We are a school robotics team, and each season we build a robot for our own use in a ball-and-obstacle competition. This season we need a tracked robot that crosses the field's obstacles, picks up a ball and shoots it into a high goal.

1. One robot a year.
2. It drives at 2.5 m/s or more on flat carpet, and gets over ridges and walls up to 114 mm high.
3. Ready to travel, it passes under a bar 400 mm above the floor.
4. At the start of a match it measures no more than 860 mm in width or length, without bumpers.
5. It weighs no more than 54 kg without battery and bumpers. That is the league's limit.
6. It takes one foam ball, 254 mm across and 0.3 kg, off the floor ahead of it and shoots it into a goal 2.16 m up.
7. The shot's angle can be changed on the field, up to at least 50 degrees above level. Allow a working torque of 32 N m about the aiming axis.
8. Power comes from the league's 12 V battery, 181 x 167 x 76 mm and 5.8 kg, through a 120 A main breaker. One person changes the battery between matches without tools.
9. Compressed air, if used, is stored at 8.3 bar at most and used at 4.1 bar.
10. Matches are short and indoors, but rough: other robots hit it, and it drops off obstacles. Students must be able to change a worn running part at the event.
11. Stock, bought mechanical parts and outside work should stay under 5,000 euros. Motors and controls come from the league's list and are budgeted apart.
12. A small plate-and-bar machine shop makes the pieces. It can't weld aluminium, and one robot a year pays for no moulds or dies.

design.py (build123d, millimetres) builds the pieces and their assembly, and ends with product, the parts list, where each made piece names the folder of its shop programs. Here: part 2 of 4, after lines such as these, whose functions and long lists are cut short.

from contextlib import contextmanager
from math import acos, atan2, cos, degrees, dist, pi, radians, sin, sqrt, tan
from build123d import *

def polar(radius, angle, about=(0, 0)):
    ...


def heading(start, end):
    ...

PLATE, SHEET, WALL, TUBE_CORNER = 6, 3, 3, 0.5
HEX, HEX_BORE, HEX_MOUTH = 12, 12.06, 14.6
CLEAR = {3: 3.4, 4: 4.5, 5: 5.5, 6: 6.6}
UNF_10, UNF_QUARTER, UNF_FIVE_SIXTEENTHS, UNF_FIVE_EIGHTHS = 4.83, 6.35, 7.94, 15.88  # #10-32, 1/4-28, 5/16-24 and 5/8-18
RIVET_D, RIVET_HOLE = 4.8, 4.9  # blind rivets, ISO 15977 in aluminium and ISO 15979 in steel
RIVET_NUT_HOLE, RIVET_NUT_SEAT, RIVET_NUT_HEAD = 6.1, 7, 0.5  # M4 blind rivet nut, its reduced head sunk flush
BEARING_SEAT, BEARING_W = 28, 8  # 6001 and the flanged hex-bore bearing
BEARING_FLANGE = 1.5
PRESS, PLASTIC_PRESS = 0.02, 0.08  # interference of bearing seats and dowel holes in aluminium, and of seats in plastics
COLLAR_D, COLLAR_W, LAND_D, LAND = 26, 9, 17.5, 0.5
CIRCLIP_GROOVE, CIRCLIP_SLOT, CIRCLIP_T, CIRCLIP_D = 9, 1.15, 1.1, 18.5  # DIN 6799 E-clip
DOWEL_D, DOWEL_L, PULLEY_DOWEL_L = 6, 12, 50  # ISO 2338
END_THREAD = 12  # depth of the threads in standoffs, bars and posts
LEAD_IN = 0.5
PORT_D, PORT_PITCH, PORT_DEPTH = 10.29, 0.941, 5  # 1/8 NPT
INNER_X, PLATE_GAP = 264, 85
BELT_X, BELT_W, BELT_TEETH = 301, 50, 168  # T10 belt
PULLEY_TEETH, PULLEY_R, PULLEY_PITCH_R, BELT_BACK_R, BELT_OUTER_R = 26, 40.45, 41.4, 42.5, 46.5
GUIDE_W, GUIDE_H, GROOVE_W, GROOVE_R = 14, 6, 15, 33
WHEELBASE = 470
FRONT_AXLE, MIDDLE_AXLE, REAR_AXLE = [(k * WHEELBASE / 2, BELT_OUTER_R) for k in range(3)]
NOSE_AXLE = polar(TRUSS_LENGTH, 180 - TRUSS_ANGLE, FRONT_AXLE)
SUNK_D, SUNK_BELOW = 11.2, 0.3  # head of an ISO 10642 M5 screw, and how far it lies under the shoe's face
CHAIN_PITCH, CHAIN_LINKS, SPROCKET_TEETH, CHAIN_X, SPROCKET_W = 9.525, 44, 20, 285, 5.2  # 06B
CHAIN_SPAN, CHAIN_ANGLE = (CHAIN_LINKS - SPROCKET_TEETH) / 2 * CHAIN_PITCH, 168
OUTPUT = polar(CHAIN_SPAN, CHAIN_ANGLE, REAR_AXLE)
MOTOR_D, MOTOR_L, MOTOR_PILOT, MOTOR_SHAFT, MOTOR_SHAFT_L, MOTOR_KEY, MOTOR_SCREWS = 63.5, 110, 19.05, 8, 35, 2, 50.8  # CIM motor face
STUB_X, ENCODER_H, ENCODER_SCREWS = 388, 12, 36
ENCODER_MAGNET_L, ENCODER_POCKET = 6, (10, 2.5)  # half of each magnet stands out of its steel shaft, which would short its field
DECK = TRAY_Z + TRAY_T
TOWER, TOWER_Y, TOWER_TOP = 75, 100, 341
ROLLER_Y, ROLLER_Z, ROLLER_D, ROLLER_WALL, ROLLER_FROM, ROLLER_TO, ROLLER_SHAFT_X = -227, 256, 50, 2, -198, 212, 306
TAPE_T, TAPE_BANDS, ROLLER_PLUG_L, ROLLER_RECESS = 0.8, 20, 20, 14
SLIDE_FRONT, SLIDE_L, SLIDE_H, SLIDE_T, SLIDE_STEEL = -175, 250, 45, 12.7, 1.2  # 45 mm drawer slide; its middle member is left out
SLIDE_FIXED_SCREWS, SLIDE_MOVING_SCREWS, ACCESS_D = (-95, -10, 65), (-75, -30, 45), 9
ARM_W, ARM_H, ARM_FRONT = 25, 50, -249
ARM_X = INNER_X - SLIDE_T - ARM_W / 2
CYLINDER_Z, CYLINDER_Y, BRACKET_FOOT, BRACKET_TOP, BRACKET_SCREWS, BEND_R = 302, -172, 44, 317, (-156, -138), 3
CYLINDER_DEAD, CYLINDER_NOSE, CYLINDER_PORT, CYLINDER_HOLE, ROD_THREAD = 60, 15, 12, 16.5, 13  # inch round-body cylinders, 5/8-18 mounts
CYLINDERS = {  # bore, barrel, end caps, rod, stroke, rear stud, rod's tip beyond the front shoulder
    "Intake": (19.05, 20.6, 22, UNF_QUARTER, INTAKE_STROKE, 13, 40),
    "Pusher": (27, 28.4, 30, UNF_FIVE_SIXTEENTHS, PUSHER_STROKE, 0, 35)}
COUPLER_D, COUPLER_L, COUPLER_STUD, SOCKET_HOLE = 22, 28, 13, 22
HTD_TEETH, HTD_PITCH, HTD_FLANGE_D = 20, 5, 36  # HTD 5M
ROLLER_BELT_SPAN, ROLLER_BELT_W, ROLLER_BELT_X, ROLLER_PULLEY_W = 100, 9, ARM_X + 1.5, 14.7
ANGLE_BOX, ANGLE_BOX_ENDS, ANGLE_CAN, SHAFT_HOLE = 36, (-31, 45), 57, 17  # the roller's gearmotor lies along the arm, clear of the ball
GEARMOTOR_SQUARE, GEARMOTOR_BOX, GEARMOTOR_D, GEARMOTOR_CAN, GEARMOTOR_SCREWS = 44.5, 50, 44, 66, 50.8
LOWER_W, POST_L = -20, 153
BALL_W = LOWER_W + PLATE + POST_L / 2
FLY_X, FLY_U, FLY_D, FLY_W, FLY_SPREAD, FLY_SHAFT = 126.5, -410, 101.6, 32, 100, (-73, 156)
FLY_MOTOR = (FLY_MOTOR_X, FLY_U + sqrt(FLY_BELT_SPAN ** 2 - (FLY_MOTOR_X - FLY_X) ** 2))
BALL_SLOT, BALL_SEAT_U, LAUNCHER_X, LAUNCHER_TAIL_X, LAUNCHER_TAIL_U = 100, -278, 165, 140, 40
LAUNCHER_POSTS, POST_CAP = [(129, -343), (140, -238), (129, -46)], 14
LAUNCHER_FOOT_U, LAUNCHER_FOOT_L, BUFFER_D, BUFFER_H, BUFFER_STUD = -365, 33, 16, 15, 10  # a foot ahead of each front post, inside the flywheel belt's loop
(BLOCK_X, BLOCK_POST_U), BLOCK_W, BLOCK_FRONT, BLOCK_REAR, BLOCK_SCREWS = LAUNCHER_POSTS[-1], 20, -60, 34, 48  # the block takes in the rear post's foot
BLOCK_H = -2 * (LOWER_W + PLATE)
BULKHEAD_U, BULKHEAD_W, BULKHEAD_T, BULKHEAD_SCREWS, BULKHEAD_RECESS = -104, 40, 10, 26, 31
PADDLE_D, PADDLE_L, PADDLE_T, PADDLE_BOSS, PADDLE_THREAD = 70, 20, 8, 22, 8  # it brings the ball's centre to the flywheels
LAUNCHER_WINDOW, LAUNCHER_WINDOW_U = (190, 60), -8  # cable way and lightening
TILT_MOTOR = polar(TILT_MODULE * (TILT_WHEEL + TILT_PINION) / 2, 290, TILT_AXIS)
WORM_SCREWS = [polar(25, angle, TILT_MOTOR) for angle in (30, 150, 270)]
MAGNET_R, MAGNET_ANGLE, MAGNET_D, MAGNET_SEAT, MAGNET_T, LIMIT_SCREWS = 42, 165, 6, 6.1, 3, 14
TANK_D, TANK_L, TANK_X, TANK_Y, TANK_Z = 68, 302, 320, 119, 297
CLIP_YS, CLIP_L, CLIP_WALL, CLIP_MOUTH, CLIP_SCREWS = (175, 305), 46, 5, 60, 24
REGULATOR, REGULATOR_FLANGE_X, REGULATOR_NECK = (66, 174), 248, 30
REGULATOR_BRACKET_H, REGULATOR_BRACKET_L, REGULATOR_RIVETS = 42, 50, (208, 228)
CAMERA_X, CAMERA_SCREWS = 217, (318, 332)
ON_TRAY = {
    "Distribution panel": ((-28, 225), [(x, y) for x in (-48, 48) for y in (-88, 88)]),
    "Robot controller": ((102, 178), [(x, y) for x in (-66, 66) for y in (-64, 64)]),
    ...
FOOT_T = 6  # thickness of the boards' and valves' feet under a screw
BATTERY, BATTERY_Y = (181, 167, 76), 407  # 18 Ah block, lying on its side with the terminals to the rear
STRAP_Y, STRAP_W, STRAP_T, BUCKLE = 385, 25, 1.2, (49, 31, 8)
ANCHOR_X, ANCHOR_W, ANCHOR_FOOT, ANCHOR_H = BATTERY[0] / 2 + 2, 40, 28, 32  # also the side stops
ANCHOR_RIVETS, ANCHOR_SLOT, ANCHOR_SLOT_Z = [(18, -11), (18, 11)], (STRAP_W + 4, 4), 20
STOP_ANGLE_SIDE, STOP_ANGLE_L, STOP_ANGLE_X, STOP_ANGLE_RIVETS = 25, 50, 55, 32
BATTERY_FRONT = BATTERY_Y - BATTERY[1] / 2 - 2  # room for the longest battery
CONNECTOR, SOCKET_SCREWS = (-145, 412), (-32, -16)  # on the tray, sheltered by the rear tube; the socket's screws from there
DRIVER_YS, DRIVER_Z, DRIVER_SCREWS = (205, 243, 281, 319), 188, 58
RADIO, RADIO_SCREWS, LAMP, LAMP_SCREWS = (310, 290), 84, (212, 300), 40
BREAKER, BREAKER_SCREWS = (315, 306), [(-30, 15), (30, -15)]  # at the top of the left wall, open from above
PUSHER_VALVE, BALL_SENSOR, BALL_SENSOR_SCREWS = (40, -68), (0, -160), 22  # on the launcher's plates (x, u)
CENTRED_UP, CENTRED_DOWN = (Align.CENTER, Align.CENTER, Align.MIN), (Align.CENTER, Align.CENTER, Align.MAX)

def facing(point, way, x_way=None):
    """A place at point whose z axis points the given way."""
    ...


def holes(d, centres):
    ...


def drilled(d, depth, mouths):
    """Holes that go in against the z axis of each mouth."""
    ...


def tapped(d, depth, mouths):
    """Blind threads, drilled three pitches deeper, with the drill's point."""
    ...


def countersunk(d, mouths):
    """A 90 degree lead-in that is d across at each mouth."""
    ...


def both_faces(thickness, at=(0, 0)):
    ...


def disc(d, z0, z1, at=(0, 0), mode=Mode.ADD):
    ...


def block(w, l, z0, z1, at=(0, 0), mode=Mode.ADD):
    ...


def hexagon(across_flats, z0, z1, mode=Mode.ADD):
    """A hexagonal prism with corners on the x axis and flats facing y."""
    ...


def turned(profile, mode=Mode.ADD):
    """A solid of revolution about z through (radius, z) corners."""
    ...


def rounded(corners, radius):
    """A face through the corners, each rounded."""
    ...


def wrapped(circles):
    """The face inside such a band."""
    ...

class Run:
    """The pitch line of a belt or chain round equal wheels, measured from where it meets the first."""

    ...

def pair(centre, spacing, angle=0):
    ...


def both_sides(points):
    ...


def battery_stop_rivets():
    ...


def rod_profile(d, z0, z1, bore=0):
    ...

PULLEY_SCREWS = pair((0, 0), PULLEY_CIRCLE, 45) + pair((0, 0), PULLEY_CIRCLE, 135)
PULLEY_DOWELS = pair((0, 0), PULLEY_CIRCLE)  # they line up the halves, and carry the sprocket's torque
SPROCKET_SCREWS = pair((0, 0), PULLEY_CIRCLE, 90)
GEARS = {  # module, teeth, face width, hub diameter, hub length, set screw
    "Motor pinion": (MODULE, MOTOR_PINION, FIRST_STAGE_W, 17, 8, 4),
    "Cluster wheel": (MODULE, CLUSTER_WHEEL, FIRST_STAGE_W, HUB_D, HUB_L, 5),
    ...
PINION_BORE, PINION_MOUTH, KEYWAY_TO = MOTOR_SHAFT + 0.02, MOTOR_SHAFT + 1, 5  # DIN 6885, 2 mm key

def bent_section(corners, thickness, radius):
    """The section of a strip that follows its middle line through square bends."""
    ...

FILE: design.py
def angle_bracket(width, foot, leg, foot_holes, foot_d, leg_hole, leg_size):
    """The foot lies on z = 0 along +x, the leg stands with its outer face on x = 0."""
    with BuildPart() as bracket:
        extrude(Plane.XZ * bent_section([(foot, SHEET / 2), (SHEET / 2, SHEET / 2), (SHEET / 2, leg)], SHEET, BEND_R), width / 2, both=True)
        drilled(foot_d, SHEET, [Pos(*p, SHEET) for p in foot_holes])
        with BuildSketch(Plane.YZ) as opening:
            with Locations((0, leg_hole)):
                SlotOverall(*leg_size) if isinstance(leg_size, tuple) else Circle(leg_size / 2)
        extrude(opening.sketch, SHEET, mode=Mode.SUBTRACT)
    return bracket.part


ARM_TOP = ROLLER_Z + ARM_H / 2
BRACKETS = {  # width, foot, leg, holes in the foot and their size, height of the hole or slot in the leg and its size
    "Cylinder bracket": (ARM_W, BRACKET_FOOT, BRACKET_TOP - ARM_TOP, [(y - CYLINDER_Y + SHEET, 0) for y in BRACKET_SCREWS], CLEAR[3], CYLINDER_Z - ARM_TOP, CYLINDER_HOLE),
    "Regulator bracket": (REGULATOR_BRACKET_H, REGULATOR_BRACKET_L, TOWER_Y - REGULATOR[0] + 21, [(REGULATOR_FLANGE_X - x, 0) for x in REGULATOR_RIVETS], RIVET_HOLE, TOWER_Y - REGULATOR[0], REGULATOR_NECK + 0.5),
    "Strap anchor": (ANCHOR_W, ANCHOR_FOOT, ANCHOR_H, ANCHOR_RIVETS, RIVET_HOLE, ANCHOR_SLOT_Z, ANCHOR_SLOT),
}


def make_cylinder_bracket():
    return angle_bracket(*BRACKETS["Cylinder bracket"])


def make_strap_anchor():
    return angle_bracket(*BRACKETS["Strap anchor"])


def make_regulator_bracket():
    return angle_bracket(*BRACKETS["Regulator bracket"])


ROLLER_L, ROLLER_PLUG_D = ROLLER_TO - ROLLER_FROM, ROLLER_D - 2 * ROLLER_WALL - 0.3  # room for the epoxy
ROLLER_PLUGS = (ROLLER_RECESS + ROLLER_PLUG_L / 2, ROLLER_L - ROLLER_RECESS - ROLLER_PLUG_L / 2)


def make_roller_tube():
    with BuildPart() as tube:
        disc(ROLLER_D, 0, ROLLER_L)
        disc(ROLLER_D - 2 * ROLLER_WALL, 0, ROLLER_L, mode=Mode.SUBTRACT)
        drilled(CLEAR[5], ROLLER_D / 2, [facing((0, ROLLER_D / 2, z), (0, 1, 0)) for z in ROLLER_PLUGS])
    return tube.part


def make_roller_plug():
    with BuildPart() as plug:
        turned(rod_profile(ROLLER_PLUG_D, 0, ROLLER_PLUG_L))
        hexagon(HEX_BORE, 0, ROLLER_PLUG_L, Mode.SUBTRACT)
        countersunk(HEX_MOUTH, both_faces(ROLLER_PLUG_L))
        drilled(5, ROLLER_PLUG_D / 2, [facing((0, ROLLER_PLUG_D / 2, ROLLER_PLUG_L / 2), (0, 1, 0))])
    return plug.part


# Launcher: the plates are drawn in (x, u)

FLY_SHAFTS = both_sides([(FLY_X, FLY_U)])
LAUNCHER_FEET = both_sides([(LAUNCHER_POSTS[0][0], LAUNCHER_FOOT_U)])


def fly_motor_screws():
    return both_sides(pair(FLY_MOTOR, GEARMOTOR_SCREWS, 45))


def launcher_face():
    """A U whose slot carries the ball by its edges."""
    nose_r = (LAUNCHER_X - BALL_SLOT) / 2
    half = [(LAUNCHER_X, FLY_U - 26), (LAUNCHER_X, -130), (LAUNCHER_TAIL_X, -80), (LAUNCHER_TAIL_X, LAUNCHER_TAIL_U)]
    with BuildSketch() as face:
        add(rounded(half + [(-x, u) for x, u in half[::-1]], 0))
        with Locations((0, BALL_SEAT_U - BALL_SLOT)):
            SlotCenterToCenter(2 * BALL_SLOT, 2 * BALL_SLOT, rotation=90, mode=Mode.SUBTRACT)
        fillet(face.vertices().group_by(Axis.Y)[0], nose_r - 8)
        fillet(face.vertices().filter_by(lambda v: abs(v.X) >= LAUNCHER_TAIL_X - 1 and v.Y > -140), 12)
        with Locations((0, LAUNCHER_WINDOW_U)):
            RectangleRounded(*LAUNCHER_WINDOW, 12, mode=Mode.SUBTRACT)
        holes(BEARING_SEAT - PLASTIC_PRESS, FLY_SHAFTS)
        holes(CLEAR[5], both_sides(LAUNCHER_POSTS) + pair((0, BULKHEAD_U), BULKHEAD_SCREWS))
    return face.sketch


def make_lower_launcher_plate():
    with BuildPart() as plate:
        with BuildSketch():
            add(launcher_face())
            holes(20, both_sides([FLY_MOTOR]))
            holes(CLEAR[6], fly_motor_screws())  # wide, so that the gearmotor shifts to tension its belt
            holes(CLEAR[6], both_sides(pair((BLOCK_X, 0), BLOCK_SCREWS, 90)))
            holes(CLEAR[5], LAUNCHER_FEET)
            holes(CLEAR[3], pair(BALL_SENSOR, BALL_SENSOR_SCREWS))
        extrude(amount=PLATE)
        countersunk(BEARING_SEAT - PLASTIC_PRESS + 2 * LEAD_IN, [Pos(*p, PLATE) for p in FLY_SHAFTS])
    return plate.part


def pusher_valve_screws():
    return [(PUSHER_VALVE[0] + y, PUSHER_VALVE[1] + x) for x, y in ON_TRAY["Intake valve"][1]]


def make_upper_launcher_plate():
    """Fitted with its own top face down, toward the lower plate."""
    with BuildPart() as plate:
        with BuildSketch():
            add(launcher_face())
            holes(CLEAR[4], [(-x, u) for x, u in pusher_valve_screws()])
        extrude(amount=PLATE)
        countersunk(BEARING_SEAT - PLASTIC_PRESS + 2 * LEAD_IN, [Pos(*p, PLATE) for p in FLY_SHAFTS])
    return plate.part


def make_pivot_block():
    """The tilt shaft runs along its z; y is up on the launcher. The rear post stands in a socket, and takes the torque to the upper plate."""
    top = lambda u: facing((u, BLOCK_H / 2, 0), (0, 1, 0), (0, 0, 1))
    with BuildPart() as pivot:
        with Locations(((BLOCK_FRONT + BLOCK_REAR) / 2, 0, 0)):
            Box(BLOCK_REAR - BLOCK_FRONT, BLOCK_H, BLOCK_W)
        chamfer(pivot.edges().filter_by(Axis.Z).group_by(Axis.Y)[-1], 4)
        hexagon(HEX_BORE, -BLOCK_W / 2, BLOCK_W / 2, Mode.SUBTRACT)
        with BuildSketch(Plane(top(BLOCK_POST_U))) as socket:
            RegularPolygon(HEX_BORE / 2, 6, major_radius=False)
        extrude(socket.sketch, -BLOCK_H, mode=Mode.SUBTRACT)
        countersunk(HEX_MOUTH, [Pos(0, 0, -BLOCK_W / 2) * mouth for mouth in both_faces(BLOCK_W)] + [top(BLOCK_POST_U)])
        drilled(6, BLOCK_H, [top(way * BLOCK_SCREWS / 2) for way in (-1, 1)])
        drilled(5, BLOCK_H / 2, [top(0)])
    return pivot.part


def make_bulkhead():
    """Stands along y between the launcher's plates; the pusher cylinder seats in the recess, with its nose through the web."""
    with BuildPart() as bar:
        Box(BULKHEAD_W, POST_L, BULKHEAD_T)
        disc(CYLINDER_HOLE, 0, BULKHEAD_T / 2, mode=Mode.SUBTRACT)
        disc(BULKHEAD_RECESS, -BULKHEAD_T / 2, 0, mode=Mode.SUBTRACT)
        tapped(5, END_THREAD, [facing((x, way * POST_L / 2, 0), (0, way, 0)) for x, _ in pair((0, 0), BULKHEAD_SCREWS) for way in (-1, 1)])
    return bar.part


def paddle_profile():
    face = rod_profile(PADDLE_D, 0, PADDLE_T)
    return face[:5] + [(PADDLE_BOSS / 2, PADDLE_T)] + rod_profile(PADDLE_BOSS, 0, PADDLE_L)[3:]


def make_paddle():
    with BuildPart() as paddle:
        turned(paddle_profile())
        tapped(UNF_FIVE_SIXTEENTHS, PADDLE_THREAD + 2, [Pos(0, 0, PADDLE_L)])
    return paddle.part


# Holders

def make_battery_stop():
    """An angle along x; its upright leg faces the battery on y = 0."""
    with BuildPart() as angle:
        block(STOP_ANGLE_L, STOP_ANGLE_SIDE, 0, WALL, (0, STOP_ANGLE_SIDE / 2))
        block(STOP_ANGLE_L, WALL, 0, STOP_ANGLE_SIDE, (0, WALL / 2))
        drilled(RIVET_HOLE, WALL, [Pos(x - STOP_ANGLE_X, BATTERY_FRONT - y, WALL) for x, y in battery_stop_rivets()])
    return angle.part


# Bought: fasteners and bearings

CAP_HEADS = {3: (5.5, 2.5), 4: (7, 3), 5: (8.5, 4), 6: (10, 5), UNF_10: (7.9, 4)}  # diameter, key
BUTTON_HEADS = {4: (7.6, 2.2, 2.5), 5: (9.5, 2.75, 3)}  # diameter, height, key
WASHERS = {3: (9, 0.8), 5: (10, 1), 6: (12, 1.6)}  # diameter, thickness
NUT_FLATS = {4: 7, 5: 8, 6: 10, UNF_QUARTER: 11.1, UNF_FIVE_SIXTEENTHS: 12.7, UNF_FIVE_EIGHTHS: 23.8}
INCH_NUTS = {  # as sold, thread, height, collar
    "Cylinder nut": ("jam nut 5/8-18 UNF", UNF_FIVE_EIGHTHS, 9.5, 0),
    "Paddle nut": ("jam nut 5/16-24 UNF", UNF_FIVE_SIXTEENTHS, 4.8, 0),
    "Rod nut": ("jam nut 1/4-28 UNF", UNF_QUARTER, 4, 0),
    "Coupler nut": ("nylon insert lock nut 1/4-28 UNF", UNF_QUARTER, 5.7, 2.3),
}
MOTOR_SCREW_L, END_SCREW_L, END_WASHER = 12.7, 8, (15, 1)
RIVET_NUT_THREAD = (-4.4, -8.9)


def shank(d, length):
    return [(0, -length), (0.38 * d, -length), (d / 2, 0.12 * d - length), (d / 2, 0)]


def chamfered_hexagon(flats, z0, z1):
    hexagon(flats, z0, z1)
    edge = 0.05 * flats
    for z, way in ((z0, 1), (z1, -1)):
        turned([(flats / 2 - 0.05, z), (0.6 * flats, z), (0.6 * flats, z + way * 1.3 * edge)], Mode.SUBTRACT)


def make_cap_screw(d, length):
    head, key = CAP_HEADS[d]
    with BuildPart() as screw:
        turned(shank(d, length) + [(head / 2, 0), (head / 2, 0.9 * d), (0.45 * head, d), (0, d)])
        hexagon(key, 0.45 * d, d, Mode.SUBTRACT)
    return screw.part


def make_button_screw(d, length):
    head, height, key = BUTTON_HEADS[d]
    with BuildPart() as screw:
        turned(shank(d, length) + [(head / 2, 0), (head / 2, 0.15 * height), (0.4 * head, 0.6 * height), (0.22 * head, height), (0, height)])
        hexagon(key, 0.4 * height, height, Mode.SUBTRACT)
    return screw.part


def make_countersunk_screw(d, length):
    with BuildPart() as screw:
        turned(shank(d, length)[:3] + [(d / 2, (d - SUNK_D) / 2), (SUNK_D / 2, 0), (0, 0)])
        hexagon(3, -2, 0, Mode.SUBTRACT)
    return screw.part


def make_end_screw():
    """An M4 button screw whose captive washer covers a 12 mm hex bore."""
    (washer, under), (head, height, key) = END_WASHER, BUTTON_HEADS[4]
    with BuildPart() as screw:
        turned(shank(4, END_SCREW_L) + [(washer / 2, 0), (washer / 2, under), (head / 2, under), (0.4 * head, under + 0.6 * height), (0.22 * head, under + height), (0, under + height)])
        hexagon(key, under + 0.4 * height, under + height, Mode.SUBTRACT)
    return screw.part


def make_hex_bolt(d, length):
    with BuildPart() as bolt:
        chamfered_hexagon(NUT_FLATS[d], 0, {5: 3.5, 6: 4}[d])
        turned(shank(d, length) + [(0, 0)])
    return bolt.part


def make_flange_bolt(length):
    """M6, DIN 6921."""
    with BuildPart() as bolt:
        chamfered_hexagon(NUT_FLATS[6], 0, 6.6)
        turned(shank(6, length) + [(7.1, 0), (7.1, 1.1), (4.9, 2), (0, 2)])
    return bolt.part


def make_set_screw(d, length):
    with BuildPart() as screw:
        turned(shank(d, length) + [(0, 0)])
        hexagon(d / 2, -2, 0, Mode.SUBTRACT)
    return screw.part


def make_nut(d, height, collar=0):
    with BuildPart() as nut:
        chamfered_hexagon(NUT_FLATS[d], 0, height)
        if collar:
            disc(0.92 * NUT_FLATS[d], height, height + collar)
        disc(d, 0, height + collar, mode=Mode.SUBTRACT)
    return nut.part


def make_washer_screw(d, length):
    """A cap screw with a captive washer, which bears on z = 0."""
    (head, key), (washer, under) = CAP_HEADS[d], WASHERS[d]
    with BuildPart() as screw:
        turned(shank(d, length - under) + [(washer / 2, 0), (washer / 2, under), (head / 2, under), (head / 2, under + 0.9 * d), (0.45 * head, under + d), (0, under + d)])
        hexagon(key, under + 0.45 * d, under + d, Mode.SUBTRACT)
    return screw.part


def make_rivet(grip):
    r = RIVET_D / 2
    with BuildPart() as rivet:
        turned([(0, 0.6), (1.4, 0.6), (1.4, 1.8), (3.2, 1.5), (4.75, 0.6), (4.75, 0), (r, 0), (r, -grip), (3.4, -grip - 0.8), (3.4, -grip - 2.2), (r, -grip - 4), (0, -grip - 4)])
    return rivet.part


def make_rivet_nut():
    """M4, as set in a 3 mm wall; the head's top lies on z = 0."""
    with BuildPart() as nut:
        turned([(2.35, 0), (3.45, 0), (3.45, -RIVET_NUT_HEAD), (2.95, -RIVET_NUT_HEAD), (2.95, -WALL), (4, -WALL), (4, -4.2), (2.95, -4.2), (2.95, RIVET_NUT_THREAD[1]),
                (2, RIVET_NUT_THREAD[1]), (2, RIVET_NUT_THREAD[0]), (2.35, RIVET_NUT_THREAD[0])])
    return nut.part


def make_dowel(length):
    with BuildPart() as pin:
        turned(rod_profile(DOWEL_D, 0, length))
    return pin.part


def make_ring(outside, bore, z0, z1, flange=0):
    """One ring of a ball bearing, with its shields. A flange stands on z = 0."""
    with BuildPart() as ring:
        disc(outside, z0, z1)
        if flange:
            disc(flange, 0, z1)
        if bore == HEX_BORE:
            hexagon(bore, z0, z1, Mode.SUBTRACT)
        else:
            disc(bore, z0, z1, mode=Mode.SUBTRACT)
    return ring.part


COLLAR_SCREW, COLLAR_GRIP = facing((9.5, 3.5, COLLAR_W / 2), (0, 1, 0)), 4


def make_collar():
    """Slit, and drawn shut by an M3 screw; a land on each face meets only a bearing's inner ring."""
    with BuildPart() as collar:
        disc(LAND_D, 0, COLLAR_W)
        disc(COLLAR_D, LAND, COLLAR_W - LAND)
        hexagon(HEX + 0.02, 0, COLLAR_W, Mode.SUBTRACT)
        block(COLLAR_D / 2, 1, 0, COLLAR_W, (COLLAR_D / 4, 0), Mode.SUBTRACT)
        drilled(6, 10, [COLLAR_SCREW * Pos(0, 0, 10)])
        drilled(CLEAR[3], COLLAR_GRIP, [COLLAR_SCREW])
        drilled(3, COLLAR_D, [COLLAR_SCREW])
    return collar.part


def make_circlip():
    """Open toward -y."""
    with BuildPart() as clip:
        with BuildSketch():
            Circle(CIRCLIP_D / 2)
            Circle(CIRCLIP_GROOVE / 2, mode=Mode.SUBTRACT)
            Polygon((-3.8, 0), (-3.8, -4), (-6, -10), (6, -10), (3.8, -4), (3.8, 0), align=None, mode=Mode.SUBTRACT)
            holes(4.4, [polar(CIRCLIP_GROOVE / 2, angle) for angle in (30, 150)])
        extrude(amount=CIRCLIP_T)
    return clip.part


def make_magnet(length=MAGNET_T):
    """The mouth of its seat lies on z = 0."""
    with BuildPart() as magnet:
        disc(MAGNET_D, MAGNET_T - length, MAGNET_T)
    return magnet.part


def make_buffer():
    """The rubber stands on z = 0, and its stud points down."""
    with BuildPart() as buffer:
        disc(BUFFER_D, 0, BUFFER_H)
        fillet(buffer.edges().group_by(Axis.Z)[-1], 2)
        turned(shank(5, BUFFER_STUD) + [(0, 0)])
    return buffer.part


# Bought: belts, chains and wheels

TRACK_AXLES = {"front pulley": FRONT_AXLE, "middle pulley": MIDDLE_AXLE, "track": REAR_AXLE, "nose pulley": NOSE_AXLE}
TRACK_CORNERS = [FRONT_AXLE, REAR_AXLE, NOSE_AXLE]
TRACK = Run(TRACK_CORNERS, PULLEY_PITCH_R)
TRACK_PITCH = TRACK.length / BELT_TEETH
REAR_TURN = CHAIN_ANGLE + 360 / SPROCKET_TEETH
FIRST_TOOTH = TRACK.meets(1) + radians((REAR_TURN - TRACK.arcs[1][2]) % (360 / PULLEY_TEETH)) * PULLEY_PITCH_R


def in_mesh(along, angle):
    """The turn of a pulley that the belt meets at this angle, so far along its run."""
    return angle + degrees((FIRST_TOOTH - along) % TRACK_PITCH / PULLEY_PITCH_R)


PULLEY_TURNS = {"front pulley": in_mesh(0, TRACK.arcs[0][2]), "middle pulley": in_mesh(TRACK.meets(1) - WHEELBASE / 2, 270),
                "track": REAR_TURN, "nose pulley": in_mesh(TRACK.meets(2), TRACK.arcs[2][2])}
T10_TOOTH = [(-2.65, -0.8), (-1.75, -3.3), (1.75, -3.3), (2.65, -0.8)]
GUIDE_NOTCH = [(-4.4, -2), (-3, PULLEY_R - GUIDE_H - PULLEY_PITCH_R), (3, PULLEY_R - GUIDE_H - PULLEY_PITCH_R), (4.4, -2)]
GRIP_RIB = [(-1.2, BELT_OUTER_R - PULLEY_PITCH_R), (1.2, BELT_OUTER_R - PULLEY_PITCH_R), (2.5, BELT_OUTER_R - PULLEY_PITCH_R - 1.4)]
HTD_TOOTH, HTD_PITCH_R, HTD_BACK = [(-1.4, -0.5), (-0.8, -2.2), (0.8, -2.2), (1.4, -0.5)], HTD_TEETH * HTD_PITCH / (2 * pi), 1.2
CHAIN_R, CHAIN_ROLLER, CHAIN_INSIDE, CHAIN_OVER, CHAIN_PINS = SPROCKET_TEETH * CHAIN_PITCH / (2 * pi), 6.35, 5.72, 10.7, 13.5


def track_face(radius):
    return wrapped([(centre, radius) for centre in TRACK_CORNERS])


def make_track_belt():
    with BuildPart() as belt:
        with BuildSketch():
            add(track_face(BELT_BACK_R))
            Polygon(*TRACK.toothed(BELT_TEETH, T10_TOOTH, FIRST_TOOTH), align=None, mode=Mode.SUBTRACT)
        extrude(amount=BELT_W)
        with BuildSketch(Plane.XY.offset((BELT_W - GUIDE_W) / 2)):
            add(track_face(PULLEY_PITCH_R))
            Polygon(*TRACK.toothed(BELT_TEETH, GUIDE_NOTCH, FIRST_TOOTH), align=None, mode=Mode.SUBTRACT)
        extrude(amount=GUIDE_W)
    return belt.part


def make_track_grip():
    with BuildPart() as grip:
        with BuildSketch():
            Polygon(*TRACK.toothed(2 * BELT_TEETH, GRIP_RIB, TRACK.meets(1)), align=None)
            add(track_face(BELT_BACK_R), mode=Mode.SUBTRACT)
        extrude(amount=BELT_W)
    return grip.part


def make_htd_belt(span, width):
    run = Run([(0, 0), (span, 0)], HTD_PITCH_R)
    with BuildPart() as belt:
        with BuildSketch():
            with Locations((span / 2, 0)):
                SlotCenterToCenter(span, 2 * (HTD_PITCH_R + HTD_BACK))
            Polygon(*run.toothed(HTD_TEETH + 2 * span // HTD_PITCH, HTD_TOOTH), align=None, mode=Mode.SUBTRACT)
        extrude(amount=width / 2, both=True)
    return belt.part


def make_htd_pulley(belt_width, hub=0):
    """With a hub and a set screw, or else with a land on each face to be held between."""
    half = belt_width / 2 + 1
    with BuildPart() as pulley:
        with BuildSketch():
            Circle(HTD_PITCH_R - 0.57)
            with PolarLocations(HTD_PITCH_R - 1, HTD_TEETH):
                Circle(1.7, mode=Mode.SUBTRACT)
        extrude(amount=half, both=True)
        disc(HTD_FLANGE_D, half, half + 1.2)
        disc(HTD_FLANGE_D, -half - 1.2, -half)
        if hub:
            disc(24, -half - hub, -half)
            drilled(4, HTD_PITCH_R, [facing((0, HTD_PITCH_R, 0), (0, 1, 0))])
        else:
            disc(LAND_D, -ROLLER_PULLEY_W / 2, ROLLER_PULLEY_W / 2)
        hexagon(HEX_BORE, -half - hub - 2, half + 2, Mode.SUBTRACT)
    return pulley.part


def make_chain():
    run = Run([REAR_AXLE, OUTPUT], CHAIN_R)
    first = SPROCKET_TEETH % 4 / 4 * CHAIN_PITCH
    edge = lambda way: run.toothed(CHAIN_LINKS, [(-2, way * 3.9), (2, way * 3.9), (CHAIN_PITCH / 2, way * 2.9)], first)
    pins = run.toothed(CHAIN_LINKS, [(0, 0)], first)
    with BuildPart() as chain:
        with BuildSketch(Plane.XY.offset(CHAIN_INSIDE / 2), Plane.XY.offset(-CHAIN_OVER / 2)):
            Polygon(*edge(1), align=None)
            Polygon(*edge(-1), align=None, mode=Mode.SUBTRACT)
        extrude(amount=(CHAIN_OVER - CHAIN_INSIDE) / 2)
        with Locations(*pins):
            Cylinder(CHAIN_ROLLER / 2, CHAIN_INSIDE)
            Cylinder(1.6, CHAIN_PINS)
    return chain.part


def sprocket_face():
    with BuildSketch() as face:
        Circle(CHAIN_R + 3.4)
        with PolarLocations(CHAIN_R, SPROCKET_TEETH):
            Circle(CHAIN_ROLLER / 2 + 0.15, mode=Mode.SUBTRACT)
            Polygon((-1.1, -3.1), (4, -5), (4, 5), (-1.1, 3.1), align=None, mode=Mode.SUBTRACT)
    return face.sketch


SPROCKET_HUB = (26, 13)


def make_hub_sprocket():
    with BuildPart() as sprocket:
        extrude(sprocket_face(), SPROCKET_W / 2, both=True)
        disc(SPROCKET_HUB[0], 0, SPROCKET_HUB[1] + 2)
        hexagon(HEX_BORE, -SPROCKET_W, SPROCKET_HUB[1] + 2, Mode.SUBTRACT)
        drilled(5, SPROCKET_HUB[0] / 2, [facing((0, SPROCKET_HUB[0] / 2, SPROCKET_HUB[1] - 2), (0, 1, 0))])
    return sprocket.part


def make_plate_sprocket():
    with BuildPart() as sprocket:
        with BuildSketch():
            add(sprocket_face())
            Circle(BEARING_SEAT / 2, mode=Mode.SUBTRACT)
            holes(CLEAR[5], PULLEY_SCREWS + SPROCKET_SCREWS)
            holes(DOWEL_D + 0.02, PULLEY_DOWELS)
        extrude(amount=SPROCKET_W / 2, both=True)
    return sprocket.part


FLY_HUB_D, FLY_HUB_TOP = 30, 17.5
FLY_HUB_L = BALL_W - FLY_SPREAD / 2 - LOWER_W - PLATE - BEARING_FLANGE


def make_flywheel():
    half = [(FLY_HUB_D / 2, 10), (19, 10), (21, 3), (40, 3), (42, FLY_W / 2), (FLY_D / 2 - 2.5, FLY_W / 2), (FLY_D / 2, FLY_W / 2 - 2.5), (FLY_D / 2, 0.6)]
    with BuildPart() as wheel:
        turned([(r, -z) for r, z in half] + [(FLY_D / 2 - 0.5, 0)] + half[::-1])  # with the tread's seam
        with PolarLocations(31, 6):
            Cylinder(7, FLY_W, mode=Mode.SUBTRACT)
    return wheel.part


def make_flywheel_hub():
    with BuildPart() as hub:
        disc(FLY_HUB_D, -FLY_W / 2, FLY_HUB_TOP)
        disc(LAND_D, -FLY_HUB_L, 0)
        hexagon(HEX_BORE, -FLY_HUB_L, FLY_HUB_TOP, Mode.SUBTRACT)
    return hub.part


def make_roller_tape():
    """Each turn laps the one before."""
    r, band = ROLLER_D / 2, ROLLER_L / TAPE_BANDS
    laps = [p for k in range(TAPE_BANDS) for p in ((r + TAPE_T, k * band), (r + TAPE_T, (k + 1) * band - 2), (r + TAPE_T / 2, (k + 1) * band))]
    with BuildPart() as tape:
        turned([(r, 0), *laps, (r, ROLLER_L)])
    return tape.part


def slide_rail(height, deep, back, screws, access):
    """A channel along x, its back on z = back, open toward the other rail."""
    middle = SLIDE_FRONT + SLIDE_L / 2
    low, high = (0, deep) if back == 0 else (back - deep, back)
    shift = SLIDE_STEEL if back == 0 else -SLIDE_STEEL
    with BuildPart() as rail:
        block(SLIDE_L, height, low, high, (middle, 0))
        fillet(rail.edges().filter_by(Axis.X).group_by(Axis.Z)[0 if back == 0 else -1], 2)
        block(SLIDE_L, height - 2 * SLIDE_STEEL, low + shift, high + shift, (middle, 0), Mode.SUBTRACT)
        for d, places in ((CLEAR[4], screws), (ACCESS_D, access)):
            drilled(d, SLIDE_T, [Pos(y, 0, SLIDE_T) for y in places])
        if back == 0:  # the two rows of caged balls
            for way in (-1, 1):
                block(SLIDE_L - 6, 4, 4, 9, (middle, way * (height / 2 - SLIDE_STEEL - 2)))
    return rail.part


def make_slide_fixed_rail():
    return slide_rail(SLIDE_H, SLIDE_T - 1.5, 0, SLIDE_FIXED_SCREWS, SLIDE_MOVING_SCREWS)


def make_slide_moving_rail():
    return slide_rail(SLIDE_H - 2 * SLIDE_STEEL - 8.1, SLIDE_T - 3, SLIDE_T, SLIDE_MOVING_SCREWS, SLIDE_FIXED_SCREWS)


# Bought: motors and sensors, each with its mounting face on z = 0

END_BELL, SHAFT_INSIDE, FACE_THREAD = 9, 20, 9


def make_drive_motor():
    with BuildPart() as motor:
        disc(MOTOR_D, END_BELL - MOTOR_L, 0)
        disc(MOTOR_PILOT, 0, 2.5)
        disc(MOTOR_SHAFT + 0.06, -SHAFT_INSIDE, 2.5, mode=Mode.SUBTRACT)
        drilled(UNF_10, FACE_THREAD, [Pos(*p, 0) for p in pair((0, 0), MOTOR_SCREWS, 90)])
    return motor.part


def make_drive_motor_end_bell():
    r = MOTOR_D / 2
    with BuildPart() as bell:
        turned([(0, -MOTOR_L), (10, -MOTOR_L), (12, 3 - MOTOR_L), (r - 2, 3 - MOTOR_L), (r, 5 - MOTOR_L), (r, END_BELL - MOTOR_L), (0, END_BELL - MOTOR_L)])
        for at in pair((0, 0), MOTOR_SCREWS, 45):  # heads of the tie bolts
            disc(7, 1 - MOTOR_L, 3 - MOTOR_L, at)
    return bell.part


def make_drive_motor_shaft():
    with BuildPart() as rotor:
        disc(MOTOR_SHAFT, 0.1 - SHAFT_INSIDE, MOTOR_SHAFT_L)
        block(2, MOTOR_KEY - 0.02, 18, MOTOR_SHAFT_L - 1, (KEYWAY_TO - 1.1, 0))  # its key
    return rotor.part


OUTPUT_JOURNAL = 16


def make_planetary_gearbox():
    """Square, with the screws on its x axis, across two corners."""
    with BuildPart() as case:
        with BuildSketch():
            RectangleRounded(GEARMOTOR_SQUARE, GEARMOTOR_SQUARE, 3, rotation=45)
        extrude(amount=-GEARMOTOR_BOX)
        with PolarLocations(GEARMOTOR_SQUARE / 2, 4, 45):
            with Locations((0, 0, -GEARMOTOR_BOX / 2)):
                Box(2, 6, GEARMOTOR_BOX - 16, mode=Mode.SUBTRACT)
        disc(OUTPUT_JOURNAL + 0.06, -SHAFT_INSIDE, 0, mode=Mode.SUBTRACT)
        drilled(5, FACE_THREAD, [Pos(*p, 0) for p in pair((0, 0), GEARMOTOR_SCREWS)])
    return case.part


def make_motor_can():
    end = -GEARMOTOR_BOX - GEARMOTOR_CAN
    with BuildPart() as can:
        turned(rod_profile(GEARMOTOR_D, end, -GEARMOTOR_BOX))
        disc(16, end - 4, end)
        for at in pair((0, 0), 30):  # solder tags
            block(1, 6, end - 6, end, at)
        with PolarLocations(GEARMOTOR_D / 2, 4, 45):
            with Locations((0, 0, end + 16)):
                Box(4, 10, 6, mode=Mode.SUBTRACT)
    return can.part


def make_gearmotor_output(length, shoulder=1, end_thread=0):
    with BuildPart() as output:
        disc(OUTPUT_JOURNAL, 0.1 - SHAFT_INSIDE, shoulder)
        hexagon(HEX, shoulder, length)
        if end_thread:
            drilled(4, end_thread, [Pos(0, 0, length)])
    return output.part

ROLLER_SHOULDER = ROLLER_BELT_X - ROLLER_PULLEY_W / 2 - (ARM_X - ARM_W / 2)
ANGLE_CAN_PLACE = facing((ANGLE_BOX_ENDS[1], 0, -ANGLE_BOX / 2 - 0.5), (1, 0, 0))


def make_angle_gearbox():
    """Lies along x, with the motor at its +x end."""
    start, end = ANGLE_BOX_ENDS
    with BuildPart() as case:
        block(end - start, ANGLE_BOX, -ANGLE_BOX - 0.5, 0, ((start + end) / 2, 0))
        fillet(case.edges().filter_by(Axis.X).group_by(Axis.Z)[0], 12)
        disc(OUTPUT_JOURNAL + 0.06, -SHAFT_INSIDE, 0, mode=Mode.SUBTRACT)
        drilled(5, FACE_THREAD, [Pos(*p, 0) for p in pair((0, 0), GEARMOTOR_SCREWS)])
    return case.part


def make_small_can():
    with BuildPart() as can:
        turned(rod_profile(ANGLE_BOX, 0, ANGLE_CAN))
        disc(13, ANGLE_CAN, ANGLE_CAN + 4)
        for at in pair((0, 0), 26):  # solder tags
            block(1, 5, ANGLE_CAN, ANGLE_CAN + 6, at)
    return can.part


WORM_CASE, WORM_OFFSET = (70, 38), 33


def make_worm_gearmotor():
    """The case lies above z = 0 and the shaft points down; the motor stands along +y."""
    with BuildPart() as case:
        turned(rod_profile(WORM_CASE[0], 0, WORM_CASE[1]))
        with Locations(facing((WORM_OFFSET, -14, 21), (0, 1, 0))):
            Cylinder(13, 59, align=CENTRED_UP)
        with Locations(facing((WORM_OFFSET, 45, 21), (0, 1, 0))):
            Cylinder(GEARMOTOR_D / 2, GEARMOTOR_CAN, align=CENTRED_UP)
        disc(OUTPUT_JOURNAL + 0.06, 0, SHAFT_INSIDE, mode=Mode.SUBTRACT)
        for y, z in WORM_SCREWS:
            disc(5, 0, FACE_THREAD, (y - TILT_MOTOR[0], z - TILT_MOTOR[1]), Mode.SUBTRACT)
    return case.part


EAR_T = 3


def make_encoder():
    """Reads the magnet on the shaft's end, which turns in the pocket of its base, across a gap."""
    pocket_d, pocket_depth = ENCODER_POCKET
    with BuildPart() as case:
        with BuildSketch():
            SlotCenterToCenter(ENCODER_SCREWS, 8)
            holes(CLEAR[3], pair((0, 0), ENCODER_SCREWS))
        extrude(amount=EAR_T)
        disc(26, 0, ENCODER_H)
        disc(pocket_d, 0, pocket_depth, mode=Mode.SUBTRACT)
    return case.part


def make_sensor(length, height, screws):
    """A small block with a thread at each end."""
    with BuildPart() as sensor:
        with BuildSketch():
            RectangleRounded(length, 11, 2)
            holes(3, pair((0, 0), screws))
        extrude(amount=height)
    return sensor.part


CAMERA_T, CAMERA_HEAD = 8, facing((-19, -9, 351), (-0.3, 0.05, 0.95))


def make_camera():
    """The stand's back lies on y = 0, with heights from the floor; the head looks up at the goal's tape."""
    with BuildPart() as camera:
        block(22, CAMERA_T, CAMERA_SCREWS[0] - 8, 356, (0, -CAMERA_T / 2))
        for z in range(340, 356, 5):
            block(24, CAMERA_T + 2, z + 2, z + 4, (0, -CAMERA_T / 2 - 1))
        with Locations(CAMERA_HEAD):
            Cone(15, 23, 12, align=CENTRED_UP)
            with Locations((0, 0, 12)):
                Cylinder(23, 5, align=CENTRED_UP)
        drilled(38, 2, [CAMERA_HEAD * Pos(0, 0, 17)])
        with Locations(facing((-22, -9, 353), (-1, 0, -0.15))):
            Cylinder(7, 22, align=CENTRED_UP)
        drilled(CLEAR[4], CAMERA_T, [facing((0, -CAMERA_T, z), (0, -1, 0)) for z in CAMERA_SCREWS])
    return camera.part


# Bought: air

CYLINDER_END, PISTON = 22, 16


def cylinder_length(name):
    return CYLINDER_DEAD + CYLINDERS[name][4]


def rod_tip(name):
    return cylinder_length(name) + CYLINDERS[name][6]


def port_mouths(name):
    return [facing((0, CYLINDERS[name][2] / 2 - 1, z), (0, 1, 0), (0, 0, 1)) for z in (CYLINDER_PORT, cylinder_length(name) - CYLINDER_PORT)]


def make_cylinder(name):
    """The rear shoulder lies on z = 0, the rod points up, the ports face +y."""
    (bore, outside, cap, rod, _, stud, _), length = CYLINDERS[name], cylinder_length(name)
    with BuildPart() as barrel:
        disc(outside, 0, length)
        for z in (0, length - CYLINDER_END + 2):
            turned(rod_profile(cap, z, z + CYLINDER_END - 2))
        turned(rod_profile(UNF_FIVE_EIGHTHS, -stud, length + CYLINDER_NOSE))
        disc(bore, CYLINDER_END - 0.05, length - CYLINDER_END + 0.05, mode=Mode.SUBTRACT)
        disc(rod + 0.06, CYLINDER_END, length + CYLINDER_NOSE, mode=Mode.SUBTRACT)
        drilled(15, 2, [mouth * Pos(0, 0, 2) for mouth in port_mouths(name)])
        drilled(PORT_D, PORT_DEPTH + 1, port_mouths(name))
    return barrel.part


def make_piston_rod(name):
    bore, _, _, rod_d = CYLINDERS[name][:4]
    with BuildPart() as rod:
        disc(bore - 0.06, CYLINDER_END, CYLINDER_END + PISTON)
        turned(rod_profile(rod_d, CYLINDER_END, rod_tip(name)))
    return rod.part


def make_rod_coupler():
    """Its stud points down from z = 0. Inside, the socket for the rod floats and swivels, so that the slides put no side load on the rod."""
    with BuildPart() as coupler:
        turned(rod_profile(UNF_QUARTER, -COUPLER_STUD, 1))
        turned(rod_profile(COUPLER_D, 0, COUPLER_L - 8))
        hexagon(13, COUPLER_L - 8, COUPLER_L)
        drilled(UNF_QUARTER, ROD_THREAD, [Pos(0, 0, COUPLER_L)])
    return coupler.part


ELBOW_AXIS, ELBOW_REACH, FITTING_L, TUBE_D = 9.5, 18, 12, 6


def make_elbow():
    """Seats on z = 0; the tube goes in from +x."""
    with BuildPart() as elbow:
        disc(PORT_D, -PORT_DEPTH, 0)
        hexagon(12, 0, 3.5)
        disc(11.4, 3.5, ELBOW_AXIS + 5.7)
        with Locations(facing((0, 0, ELBOW_AXIS), (1, 0, 0))):
            Cylinder(5.5, ELBOW_REACH, align=CENTRED_UP)
        drilled(TUBE_D + 0.1, 10, [facing((ELBOW_REACH, 0, ELBOW_AXIS), (1, 0, 0))])
    return elbow.part


def make_straight_fitting():
    with BuildPart() as fitting:
        disc(PORT_D, -PORT_DEPTH, 0)
        hexagon(14, 0, 6)
        disc(13, 6, FITTING_L)
        disc(TUBE_D + 0.1, 2, FITTING_L, mode=Mode.SUBTRACT)
        disc(4, -PORT_DEPTH, 2, mode=Mode.SUBTRACT)
    return fitting.part


def make_tank():
    r = TANK_D / 2
    end = [(PORT_D / 2, 14), (PORT_D / 2, 0), (12, 0), (13, 1), (13, 8), (r - 5, 17), (r - 1, 21), (r, 27)]
    inside = [(r - 4, 28)]
    with BuildPart() as tank:
        turned(inside + end + [(x, TANK_L - z) for x, z in (inside + end)[::-1]])
    return tank.part


CLIP_STAND = TANK_X - INNER_X - 2 * PLATE


def make_tank_clip():
    """The tank lies along z; the back, at -x, is screwed to the upright, and the jaws open toward +x."""
    with BuildPart() as clip:
        with BuildSketch():
            Circle(TANK_D / 2 + CLIP_WALL)
            with Locations((-CLIP_STAND, 0)):
                Rectangle(CLIP_STAND - 18, TANK_D, align=(Align.MIN, Align.CENTER))
            Circle(TANK_D / 2, mode=Mode.SUBTRACT)
            Polygon((0, 0), polar(TANK_D, -CLIP_MOUTH), (TANK_D, 0), polar(TANK_D, CLIP_MOUTH), align=None, mode=Mode.SUBTRACT)
        extrude(amount=CLIP_L / 2, both=True)
        seats = [facing((PLATE - CLIP_STAND, y, 0), (1, 0, 0)) for _, y in pair((0, 0), CLIP_SCREWS, 90)]
        drilled(CLEAR[4], PLATE, seats)
        drilled(9, 12, [seat * Pos(0, 0, 12) for seat in seats])
    return clip.part


REGULATOR_D, REGULATOR_PORTS_Z, GAUGE_TILT = 38, -18, 13


def regulator_mouths():
    """The gauge's port, and the two for air."""
    return [facing((*polar(REGULATOR_D / 2, angle), REGULATOR_PORTS_Z), (*polar(1, angle), 0), (0, 0, 1)) for angle in (0, 90, 270)]


def make_regulator():
    """The shoulder lies on z = 0 and the knob above it."""
    with BuildPart() as regulator:
        turned([(0, -36), (15, -36), (REGULATOR_D / 2 - 1, -32), (REGULATOR_D / 2 - 1, 0), (REGULATOR_NECK / 2, 0), (REGULATOR_NECK / 2, 12), (13, 14), (13.5, 42), (11, 46), (5, 46), (5, 44), (0, 44)])
        with PolarLocations(14.5, 10):
            with Locations((0, 0, 24)):
                Cylinder(2, 24, align=CENTRED_UP, mode=Mode.SUBTRACT)
        with Locations(*regulator_mouths()):
            Cylinder(9, 8, align=CENTRED_DOWN)
        drilled(PORT_D, PORT_DEPTH + 2, regulator_mouths())
    return regulator.part


def make_panel_nut():
    with BuildPart() as nut:
        turned(rod_profile(38, 0, 7, REGULATOR_NECK))
    return nut.part


GAUGE_D, GAUGE_DIAL, GAUGE_ARBOR = 40, 31, 3


def make_gauge():
    with BuildPart() as gauge:
        disc(PORT_D, -PORT_DEPTH, 0)
        hexagon(12, 0, 12)
        turned(rod_profile(GAUGE_D, 12, GAUGE_DIAL))
        turned(rod_profile(GAUGE_D + 2, GAUGE_DIAL - 6, GAUGE_DIAL + 3))  # bezel
        disc(GAUGE_D - 4, GAUGE_DIAL, GAUGE_DIAL + 3, mode=Mode.SUBTRACT)
        disc(GAUGE_ARBOR, GAUGE_DIAL - 4, GAUGE_DIAL, mode=Mode.SUBTRACT)
    return gauge.part


def make_gauge_dial():
    """Scale ring, ticks, and the pointer on its arbor."""
    with BuildPart() as dial:
        with BuildSketch(Plane.XY.offset(GAUGE_DIAL)):
            Circle(17)
            Circle(16.3, mode=Mode.SUBTRACT)
            with PolarLocations(15, 11, -45, 297):
                Rectangle(3, 0.9)
            Circle(2.4)
            Polygon((-7, -1.2), (16.5, -0.4), (16.5, 0.4), (-7, 1.2), align=None)
        extrude(amount=0.6)
        disc(GAUGE_ARBOR, GAUGE_DIAL - 4, GAUGE_DIAL)
    return dial.part


def footed(name, width, length):
    """The foot of a unit that is screwed to the tray."""
    with BuildSketch() as foot:
        RectangleRounded(width, length, 3)
        holes(CLEAR[4], ON_TRAY[name][1])
    extrude(foot.sketch, FOOT_T)


VALVE_PORTS, VALVE_ROWS, VALVE_H, VALVE_PORT_Z, VALVE_COIL = {"out": -19, "supply": -5, "back": 9}, (-6.5, 6.5), 16, 22, 22


def make_valve(*twins):
    """Push-in ports on top, those named with a second outlet; the coil is at the +y end."""
    with BuildPart() as valve:
        footed("Intake valve", 18, 76)
        block(25, 54, 0, VALVE_H)
        block(14, 8, VALVE_H, VALVE_H + 2, (0, VALVE_COIL))
        mouths = [Pos(x, y, VALVE_PORT_Z) for name, y in VALVE_PORTS.items() for x in VALVE_ROWS[:2 if name in twins else 1]]
        with Locations(*mouths):
            Cylinder(5.5, VALVE_PORT_Z - VALVE_H, align=CENTRED_DOWN)
        drilled(TUBE_D + 0.1, 8, mouths)
    return valve.part


MANIFOLD_H, MANIFOLD_PORTS, SWITCH_BLOCK_SCREWS = 24, (-18, 18), dist(*ON_TRAY["Switch block"][1])


def push_in_mouths(screws):
    return [facing((way * (screws / 2 - 5), 0, MANIFOLD_H - 9), (way, 0, 0)) for way in (-1, 1)]


def make_manifold(screws, ports):
    """The air goes straight through along x, with threaded ports on top."""
    with BuildPart() as manifold:
        flanged_case(screws, 20, MANIFOLD_H)
        drilled(PORT_D, PORT_DEPTH + 1, [Pos(x, 0, MANIFOLD_H) for x in ports])
        drilled(TUBE_D + 0.1, 8, push_in_mouths(screws))
        with Locations(push_in_mouths(screws)[0]):
            Cylinder(2, screws - 10, align=CENTRED_DOWN, mode=Mode.SUBTRACT)
    return manifold.part


def make_pressure_switch():
    with BuildPart() as switch:
        disc(PORT_D, -PORT_DEPTH, 0)
        hexagon(14, 0, 5)
        turned(rod_profile(20, 5, 17))
    return switch.part


def make_vent_cock():
    with BuildPart() as cock:
        disc(PORT_D, -PORT_DEPTH, 0)
        hexagon(13, 0, 16)
        disc(5, 16, 20)
        block(22, 5, 20, 24)
    return cock.part


def make_compressor():
    with BuildPart() as compressor:
        footed("Compressor", 124, 48)
        block(90, 30, FOOT_T, 14)
        with Locations((0, 0, 34)):
            Cylinder(25, 96, rotation=(0, 90, 0))
        disc(34, 34, 92, (-28, 0))
        for z in range(62, 92, 6):  # cooling fins
            disc(42, z, z + 2, (-28, 0))
        block(42, 42, 92, 102, (-28, 0))
        with Locations(facing((-7, 0, 96), (1, 0, 0))):  # outlet and relief valve
            Cylinder(5.5, 34, align=CENTRED_UP)
        disc(12, 72, 96, (10, 0))
    return compressor.part


# Bought: electrics

def sockets(w, l, mouths):
    """Each has a key in one side."""
    for x, y, z in mouths:
        block(w, l, z - 2, z, (x, y), Mode.SUBTRACT)
        block(2, 2, z - 2, z, (x + w / 2, y), Mode.SUBTRACT)


PANEL_H, PANEL_SLOTS, PANEL_STUD_Y, PANEL_BUS_X = 30, [-62 + 18 * k for k in range(8)], 84, 33


def make_distribution_panel():
    with BuildPart() as panel:
        footed("Distribution panel", 110, 190)
        block(84, 190, FOOT_T, PANEL_H)
        block(110, 150, FOOT_T, PANEL_H - 4)
        with Locations(*[(x, y, PANEL_H) for x in (-20, 20) for y in PANEL_SLOTS]):  # branch breakers
            Box(28, 8, 13, align=CENTRED_UP)
        sockets(8, 13, [(x, y, PANEL_H - 4) for x in (-49, 49) for y in PANEL_SLOTS])
        for x in (-16, 16):  # battery studs
            disc(10, PANEL_H, PANEL_H + 5, (x, PANEL_STUD_Y))
        sockets(6, 12, [(-PANEL_BUS_X, PANEL_STUD_Y, PANEL_H)])  # CAN
        block(5, 8, PANEL_H, PANEL_H + 4, (PANEL_BUS_X, PANEL_STUD_Y))  # the jumper of its 120 ohm terminator
    return panel.part


CONTROLLER_H, CONTROLLER_SOCKETS = 24, {"power": (-45, 58), "USB": (45, 6), "Ethernet": (45, 28)}


def make_robot_controller():
    with BuildPart() as controller:
        footed("Robot controller", 146, 143)
        block(118, 143, FOOT_T, CONTROLLER_H)
        block(146, 112, FOOT_T, CONTROLLER_H - 4)
        block(9, 90, CONTROLLER_H - 8, CONTROLLER_H, (-66, 0), Mode.SUBTRACT)  # signal headers
        block(9, 90, CONTROLLER_H - 8, CONTROLLER_H, (66, 0), Mode.SUBTRACT)
        block(26, 22, CONTROLLER_H, CONTROLLER_H + 4, (0, 40))  # gyro module
        sockets(9, 13, [(*at, CONTROLLER_H) for at in CONTROLLER_SOCKETS.values()])
    return controller.part


MODULE_H = 20


def make_control_module():
    with BuildPart() as module:
        footed("Pneumatics module", 56, 66)
        block(56, 44, FOOT_T, MODULE_H - 4)
        block(32, 44, FOOT_T, MODULE_H)
        sockets(7, 38, [(x, 0, MODULE_H - 4) for x in (-22, 22)])
    return module.part


def make_main_breaker():
    with BuildPart() as breaker:
        with BuildSketch():
            RectangleRounded(73, 48, 3)
            holes(CLEAR[4], BREAKER_SCREWS)
        extrude(amount=FOOT_T)
        block(48, 44, FOOT_T, 30)
        for x in (-14, 14):
            disc(11, 30, 38, (x, -10))
    return breaker.part


def make_breaker_button():
    with BuildPart() as button:
        turned(rod_profile(9, 30, 37))
    return button.part


TERMINAL_NOTCH, TERMINAL = (24, 13, 23), 12
TERMINALS = both_sides([((BATTERY[0] - TERMINAL_NOTCH[0]) / 2, (BATTERY[1] - TERMINAL_NOTCH[1]) / 2)])
TERMINAL_TOP = BATTERY[2] - 5


def make_battery():
    """The terminals stand in notches at the two ends of its narrow face, each with its bolt and nut."""
    across_notch, along_notch, deep = TERMINAL_NOTCH
    with BuildPart() as battery:
        block(*BATTERY[:2], 0, BATTERY[2])
        fillet(battery.edges().filter_by(Axis.X), 3)
        for at in TERMINALS:
            block(across_notch, along_notch, BATTERY[2] - deep, BATTERY[2], at, Mode.SUBTRACT)
            block(3, along_notch, TERMINAL_TOP - TERMINAL, TERMINAL_TOP, at)
            with Locations((*at, TERMINAL_TOP - TERMINAL / 2)):
                Cylinder(4, 14, rotation=(0, 90, 0))
    return battery.part


def make_battery_strap():
    """One half, from the buckle over the battery's edge and round its anchor's bar, where it is sewn back on itself."""
    side, top, t = BATTERY[0] / 2, BATTERY[2], STRAP_T
    under, outside = ANCHOR_SLOT_Z + ANCHOR_SLOT[1] / 2, ANCHOR_X + SHEET
    with BuildPart() as strap:
        with BuildSketch(Plane.XZ):
            Polygon((BUCKLE[0] / 2, top), (side, top), (side, under - t), (outside + t, under - t), (outside + t, ANCHOR_H + 0.4), (side + 2 * t, ANCHOR_H + 6), (side + 2 * t, top - 1),
                    (side + t, top + t), (BUCKLE[0] / 2, top + t), align=None)
            Polygon((side + t, under), (outside, under), (outside, ANCHOR_H), (side + t, ANCHOR_H + 5), align=None, mode=Mode.SUBTRACT)
        extrude(amount=STRAP_W / 2, both=True)
    return strap.part


def make_strap_buckle():
    """Closed, with a bay on each side where the fingers press the prongs."""
    length, width, height = BUCKLE
    with BuildPart() as buckle:
        with BuildSketch():
            RectangleRounded(length, width, 3)
            with Locations((-6, -0.62 * width), (-6, 0.62 * width)):
                Circle(8, mode=Mode.SUBTRACT)
            with Locations(*pair((0, 0), length - 10)):
                Rectangle(3.5, STRAP_W + 1, mode=Mode.SUBTRACT)
        extrude(amount=height)
        block(0.6, width, height - 1, height, (6, 0), Mode.SUBTRACT)
    return buckle.part


CONNECTOR_L, CONNECTOR_W, CONNECTOR_H, CONNECTOR_NOSE = 40, 36, 16, 8


def make_battery_socket():
    """The robot's half, behind x = 0."""
    with BuildPart() as socket:
        block(CONNECTOR_L, CONNECTOR_W, 0, CONNECTOR_H, (-CONNECTOR_L / 2, 0))
        chamfer(socket.edges().filter_by(Axis.X), 2)
        block(CONNECTOR_NOSE, CONNECTOR_W - 6, 3, CONNECTOR_H - 3, (-CONNECTOR_NOSE / 2, 0), Mode.SUBTRACT)
        drilled(CLEAR[3], CONNECTOR_H, [Pos(x, 0, CONNECTOR_H) for x in SOCKET_SCREWS])
    return socket.part


def make_battery_plug():
    """The battery's half, which pulls out toward +x."""
    with BuildPart() as plug:
        block(CONNECTOR_L, CONNECTOR_W, 0, CONNECTOR_H, (CONNECTOR_L / 2, 0))
        chamfer(plug.edges().filter_by(Axis.X), 2)
        block(CONNECTOR_NOSE, CONNECTOR_W - 6.2, 3.1, CONNECTOR_H - 3.1, (-CONNECTOR_NOSE / 2, 0))
    return plug.part


def flanged_case(screws, width, height):
    """A case with a lug at each end of its x axis."""
    with BuildSketch() as foot:
        RectangleRounded(screws + 11, width, 3)
        holes(CLEAR[4], pair((0, 0), screws))
    extrude(foot.sketch, FOOT_T)
    if height:
        block(screws - 10, width, FOOT_T, height)


DRIVER_H = 25


def make_motor_controller():
    with BuildPart() as driver:
        flanged_case(DRIVER_SCREWS, 30, DRIVER_H)
        for y in (-9, -3, 3, 9):  # cooling fins
            block(DRIVER_SCREWS - 10, 3, DRIVER_H - 3, DRIVER_H, (0, y), Mode.SUBTRACT)
    return driver.part


def make_radio():
    with BuildPart() as radio:
        flanged_case(RADIO_SCREWS, 62, 26)
        fillet(radio.edges().group_by(Axis.Z)[-1], 4)
    return radio.part


def make_signal_lamp():
    with BuildPart() as lamp:
        flanged_case(LAMP_SCREWS, 32, 0)
        disc(29, FOOT_T, 40)
        fillet(lamp.edges().group_by(Axis.Z)[-1], 8)
    return lamp.part


# Where every copy sits, which body carries it, and the order in which it goes in

PLACES, BODIES, JOINS, OPEN_GROUPS, NAMED = {}, {"frame": []}, [], [[]], {}
JOINTS, COUPLES, STOPS = [], [], []
SIDES = {-1: "left", 1: "right"}
UP, DOWN, FORWARD, REARWARD = Vector(0, 0, 1), Vector(0, 0, -1), Vector(0, -1, 0), Vector(0, 1, 0)
FLIP = Rot(180, 0, 0)


def listed(vector):
    return [round(v, 4) + 0 for v in vector]


def axis_of(place):
    return Plane(place).z_dir


def fit(piece, place, body="frame"):
    PLACES.setdefault(piece, []).append(place)
    name = f"{piece}-{len(PLACES[piece])}"
    BODIES.setdefault(body, []).append(name)
    return name


def step(copies, way=None, travel=40, **words):
    """way: where the copies come from, or a list of straight moves from their place outward."""
    if isinstance(way, list):
        words["path"] = [listed(move) for move in way]
    elif way is not None:
        words.update({"from": listed(way), "travel": travel})
    OPEN_GROUPS[-1].append({"put": list(copies), **words})
    return copies


def put(piece, place, way=None, travel=40, body="frame", **words):
    return step([fit(piece, place, body)], way, travel, **words)[0]


def drive_in(piece, places, body="frame", room=2):
    """Screws, nuts or rivets that all come in against their own z axis."""
    length = int(piece.rpartition("x")[2]) if "x" in piece.split()[-1] else 20
    return step([fit(piece, place, body) for place in places], axis_of(places[0]), length + room)


@contextmanager
def group(name, way, travel=60, **words):
    OPEN_GROUPS.append([])
    yield
    steps = OPEN_GROUPS.pop()
    OPEN_GROUPS[-1].append({"group": name, "steps": steps})
    step(["@" + name], way, travel, **words)


def join(kind, first, *others):
    JOINS.extend([first, other, kind] for other in others)


def hinge(name, on, place, axis=None, **words):
    JOINTS.append({"name": name, "type": "hinge", "on": on, "moves": words.pop("moves", name), "at": listed(place.position), "axis": listed(axis or axis_of(place)), **words})


def across(side, x, at=(0, 0), turn=0, inward=False):
    """A place on one side whose z axis points outboard (or inboard), turned in the (y, z) plane."""
    return facing((side * x, *at), (-side if inward else side, 0, 0), (0, *polar(1, turn)))


def flat(side, x, thickness=PLATE):
    """The place of a piece drawn in (y, z) whose inboard face lies at x."""
    return across(1, x if side > 0 else -x - thickness)


def bearing(kind, place, seat, seat_body, shaft_body, way=None):
    """Presses a bearing into its seat and returns the inner ring."""
    outer, inner = step([fit(kind + " outer ring", place, seat_body), fit(kind + " inner ring", place, shaft_body)], way or axis_of(place), 20)
    join("press", outer, seat)
    return inner


def close_collar(name, place, on, body):
    drive_in("Cap screw M3x10", [place * COLLAR_SCREW], body, 10)
    join("clamp", name, on)


def collar(place, on, body, way, travel=60):
    close_collar(put("Collar", place, way, travel, body), place, on, body)


def set_screw(d, length, place, z, body, shaft_r=HEX / 2):
    drive_in(f"Set screw M{d}x{length}", [place * facing((0, shaft_r + length, z), (0, 1, 0))], body, 12)


def put_gear(name, place, way, body, travel=60):
    _, _, width, _, hub_l, screw = GEARS[name]
    wheel = put(name, place, way, travel, body)
    set_screw(screw, 4 if screw == 4 else 6, place, width + hub_l / 2, body, MOTOR_SHAFT / 2 if screw == 4 else HEX / 2)
    return wheel


def meshing(centre, turn, teeth, mate, mate_teeth):
    """The turn of a gear at mate that meshes with the given one."""
    line = heading(centre, mate)
    return line + 180 + ((line - turn) * teeth + 180) / mate_teeth


def put_magnet(name, mouth, into, body):
    join("glue", put(name, mouth * FLIP, axis_of(mouth), 10, body), into)


def put_encoder(place):
    put("Encoder", place, axis_of(place), 20)
    drive_in("Cap screw M3x8", [place * Pos(*p, EAR_T) for p in pair((0, 0), ENCODER_SCREWS)])


CONNECTOR_PLACE = Pos(*CONNECTOR, DECK) * Rot(0, 0, 90)
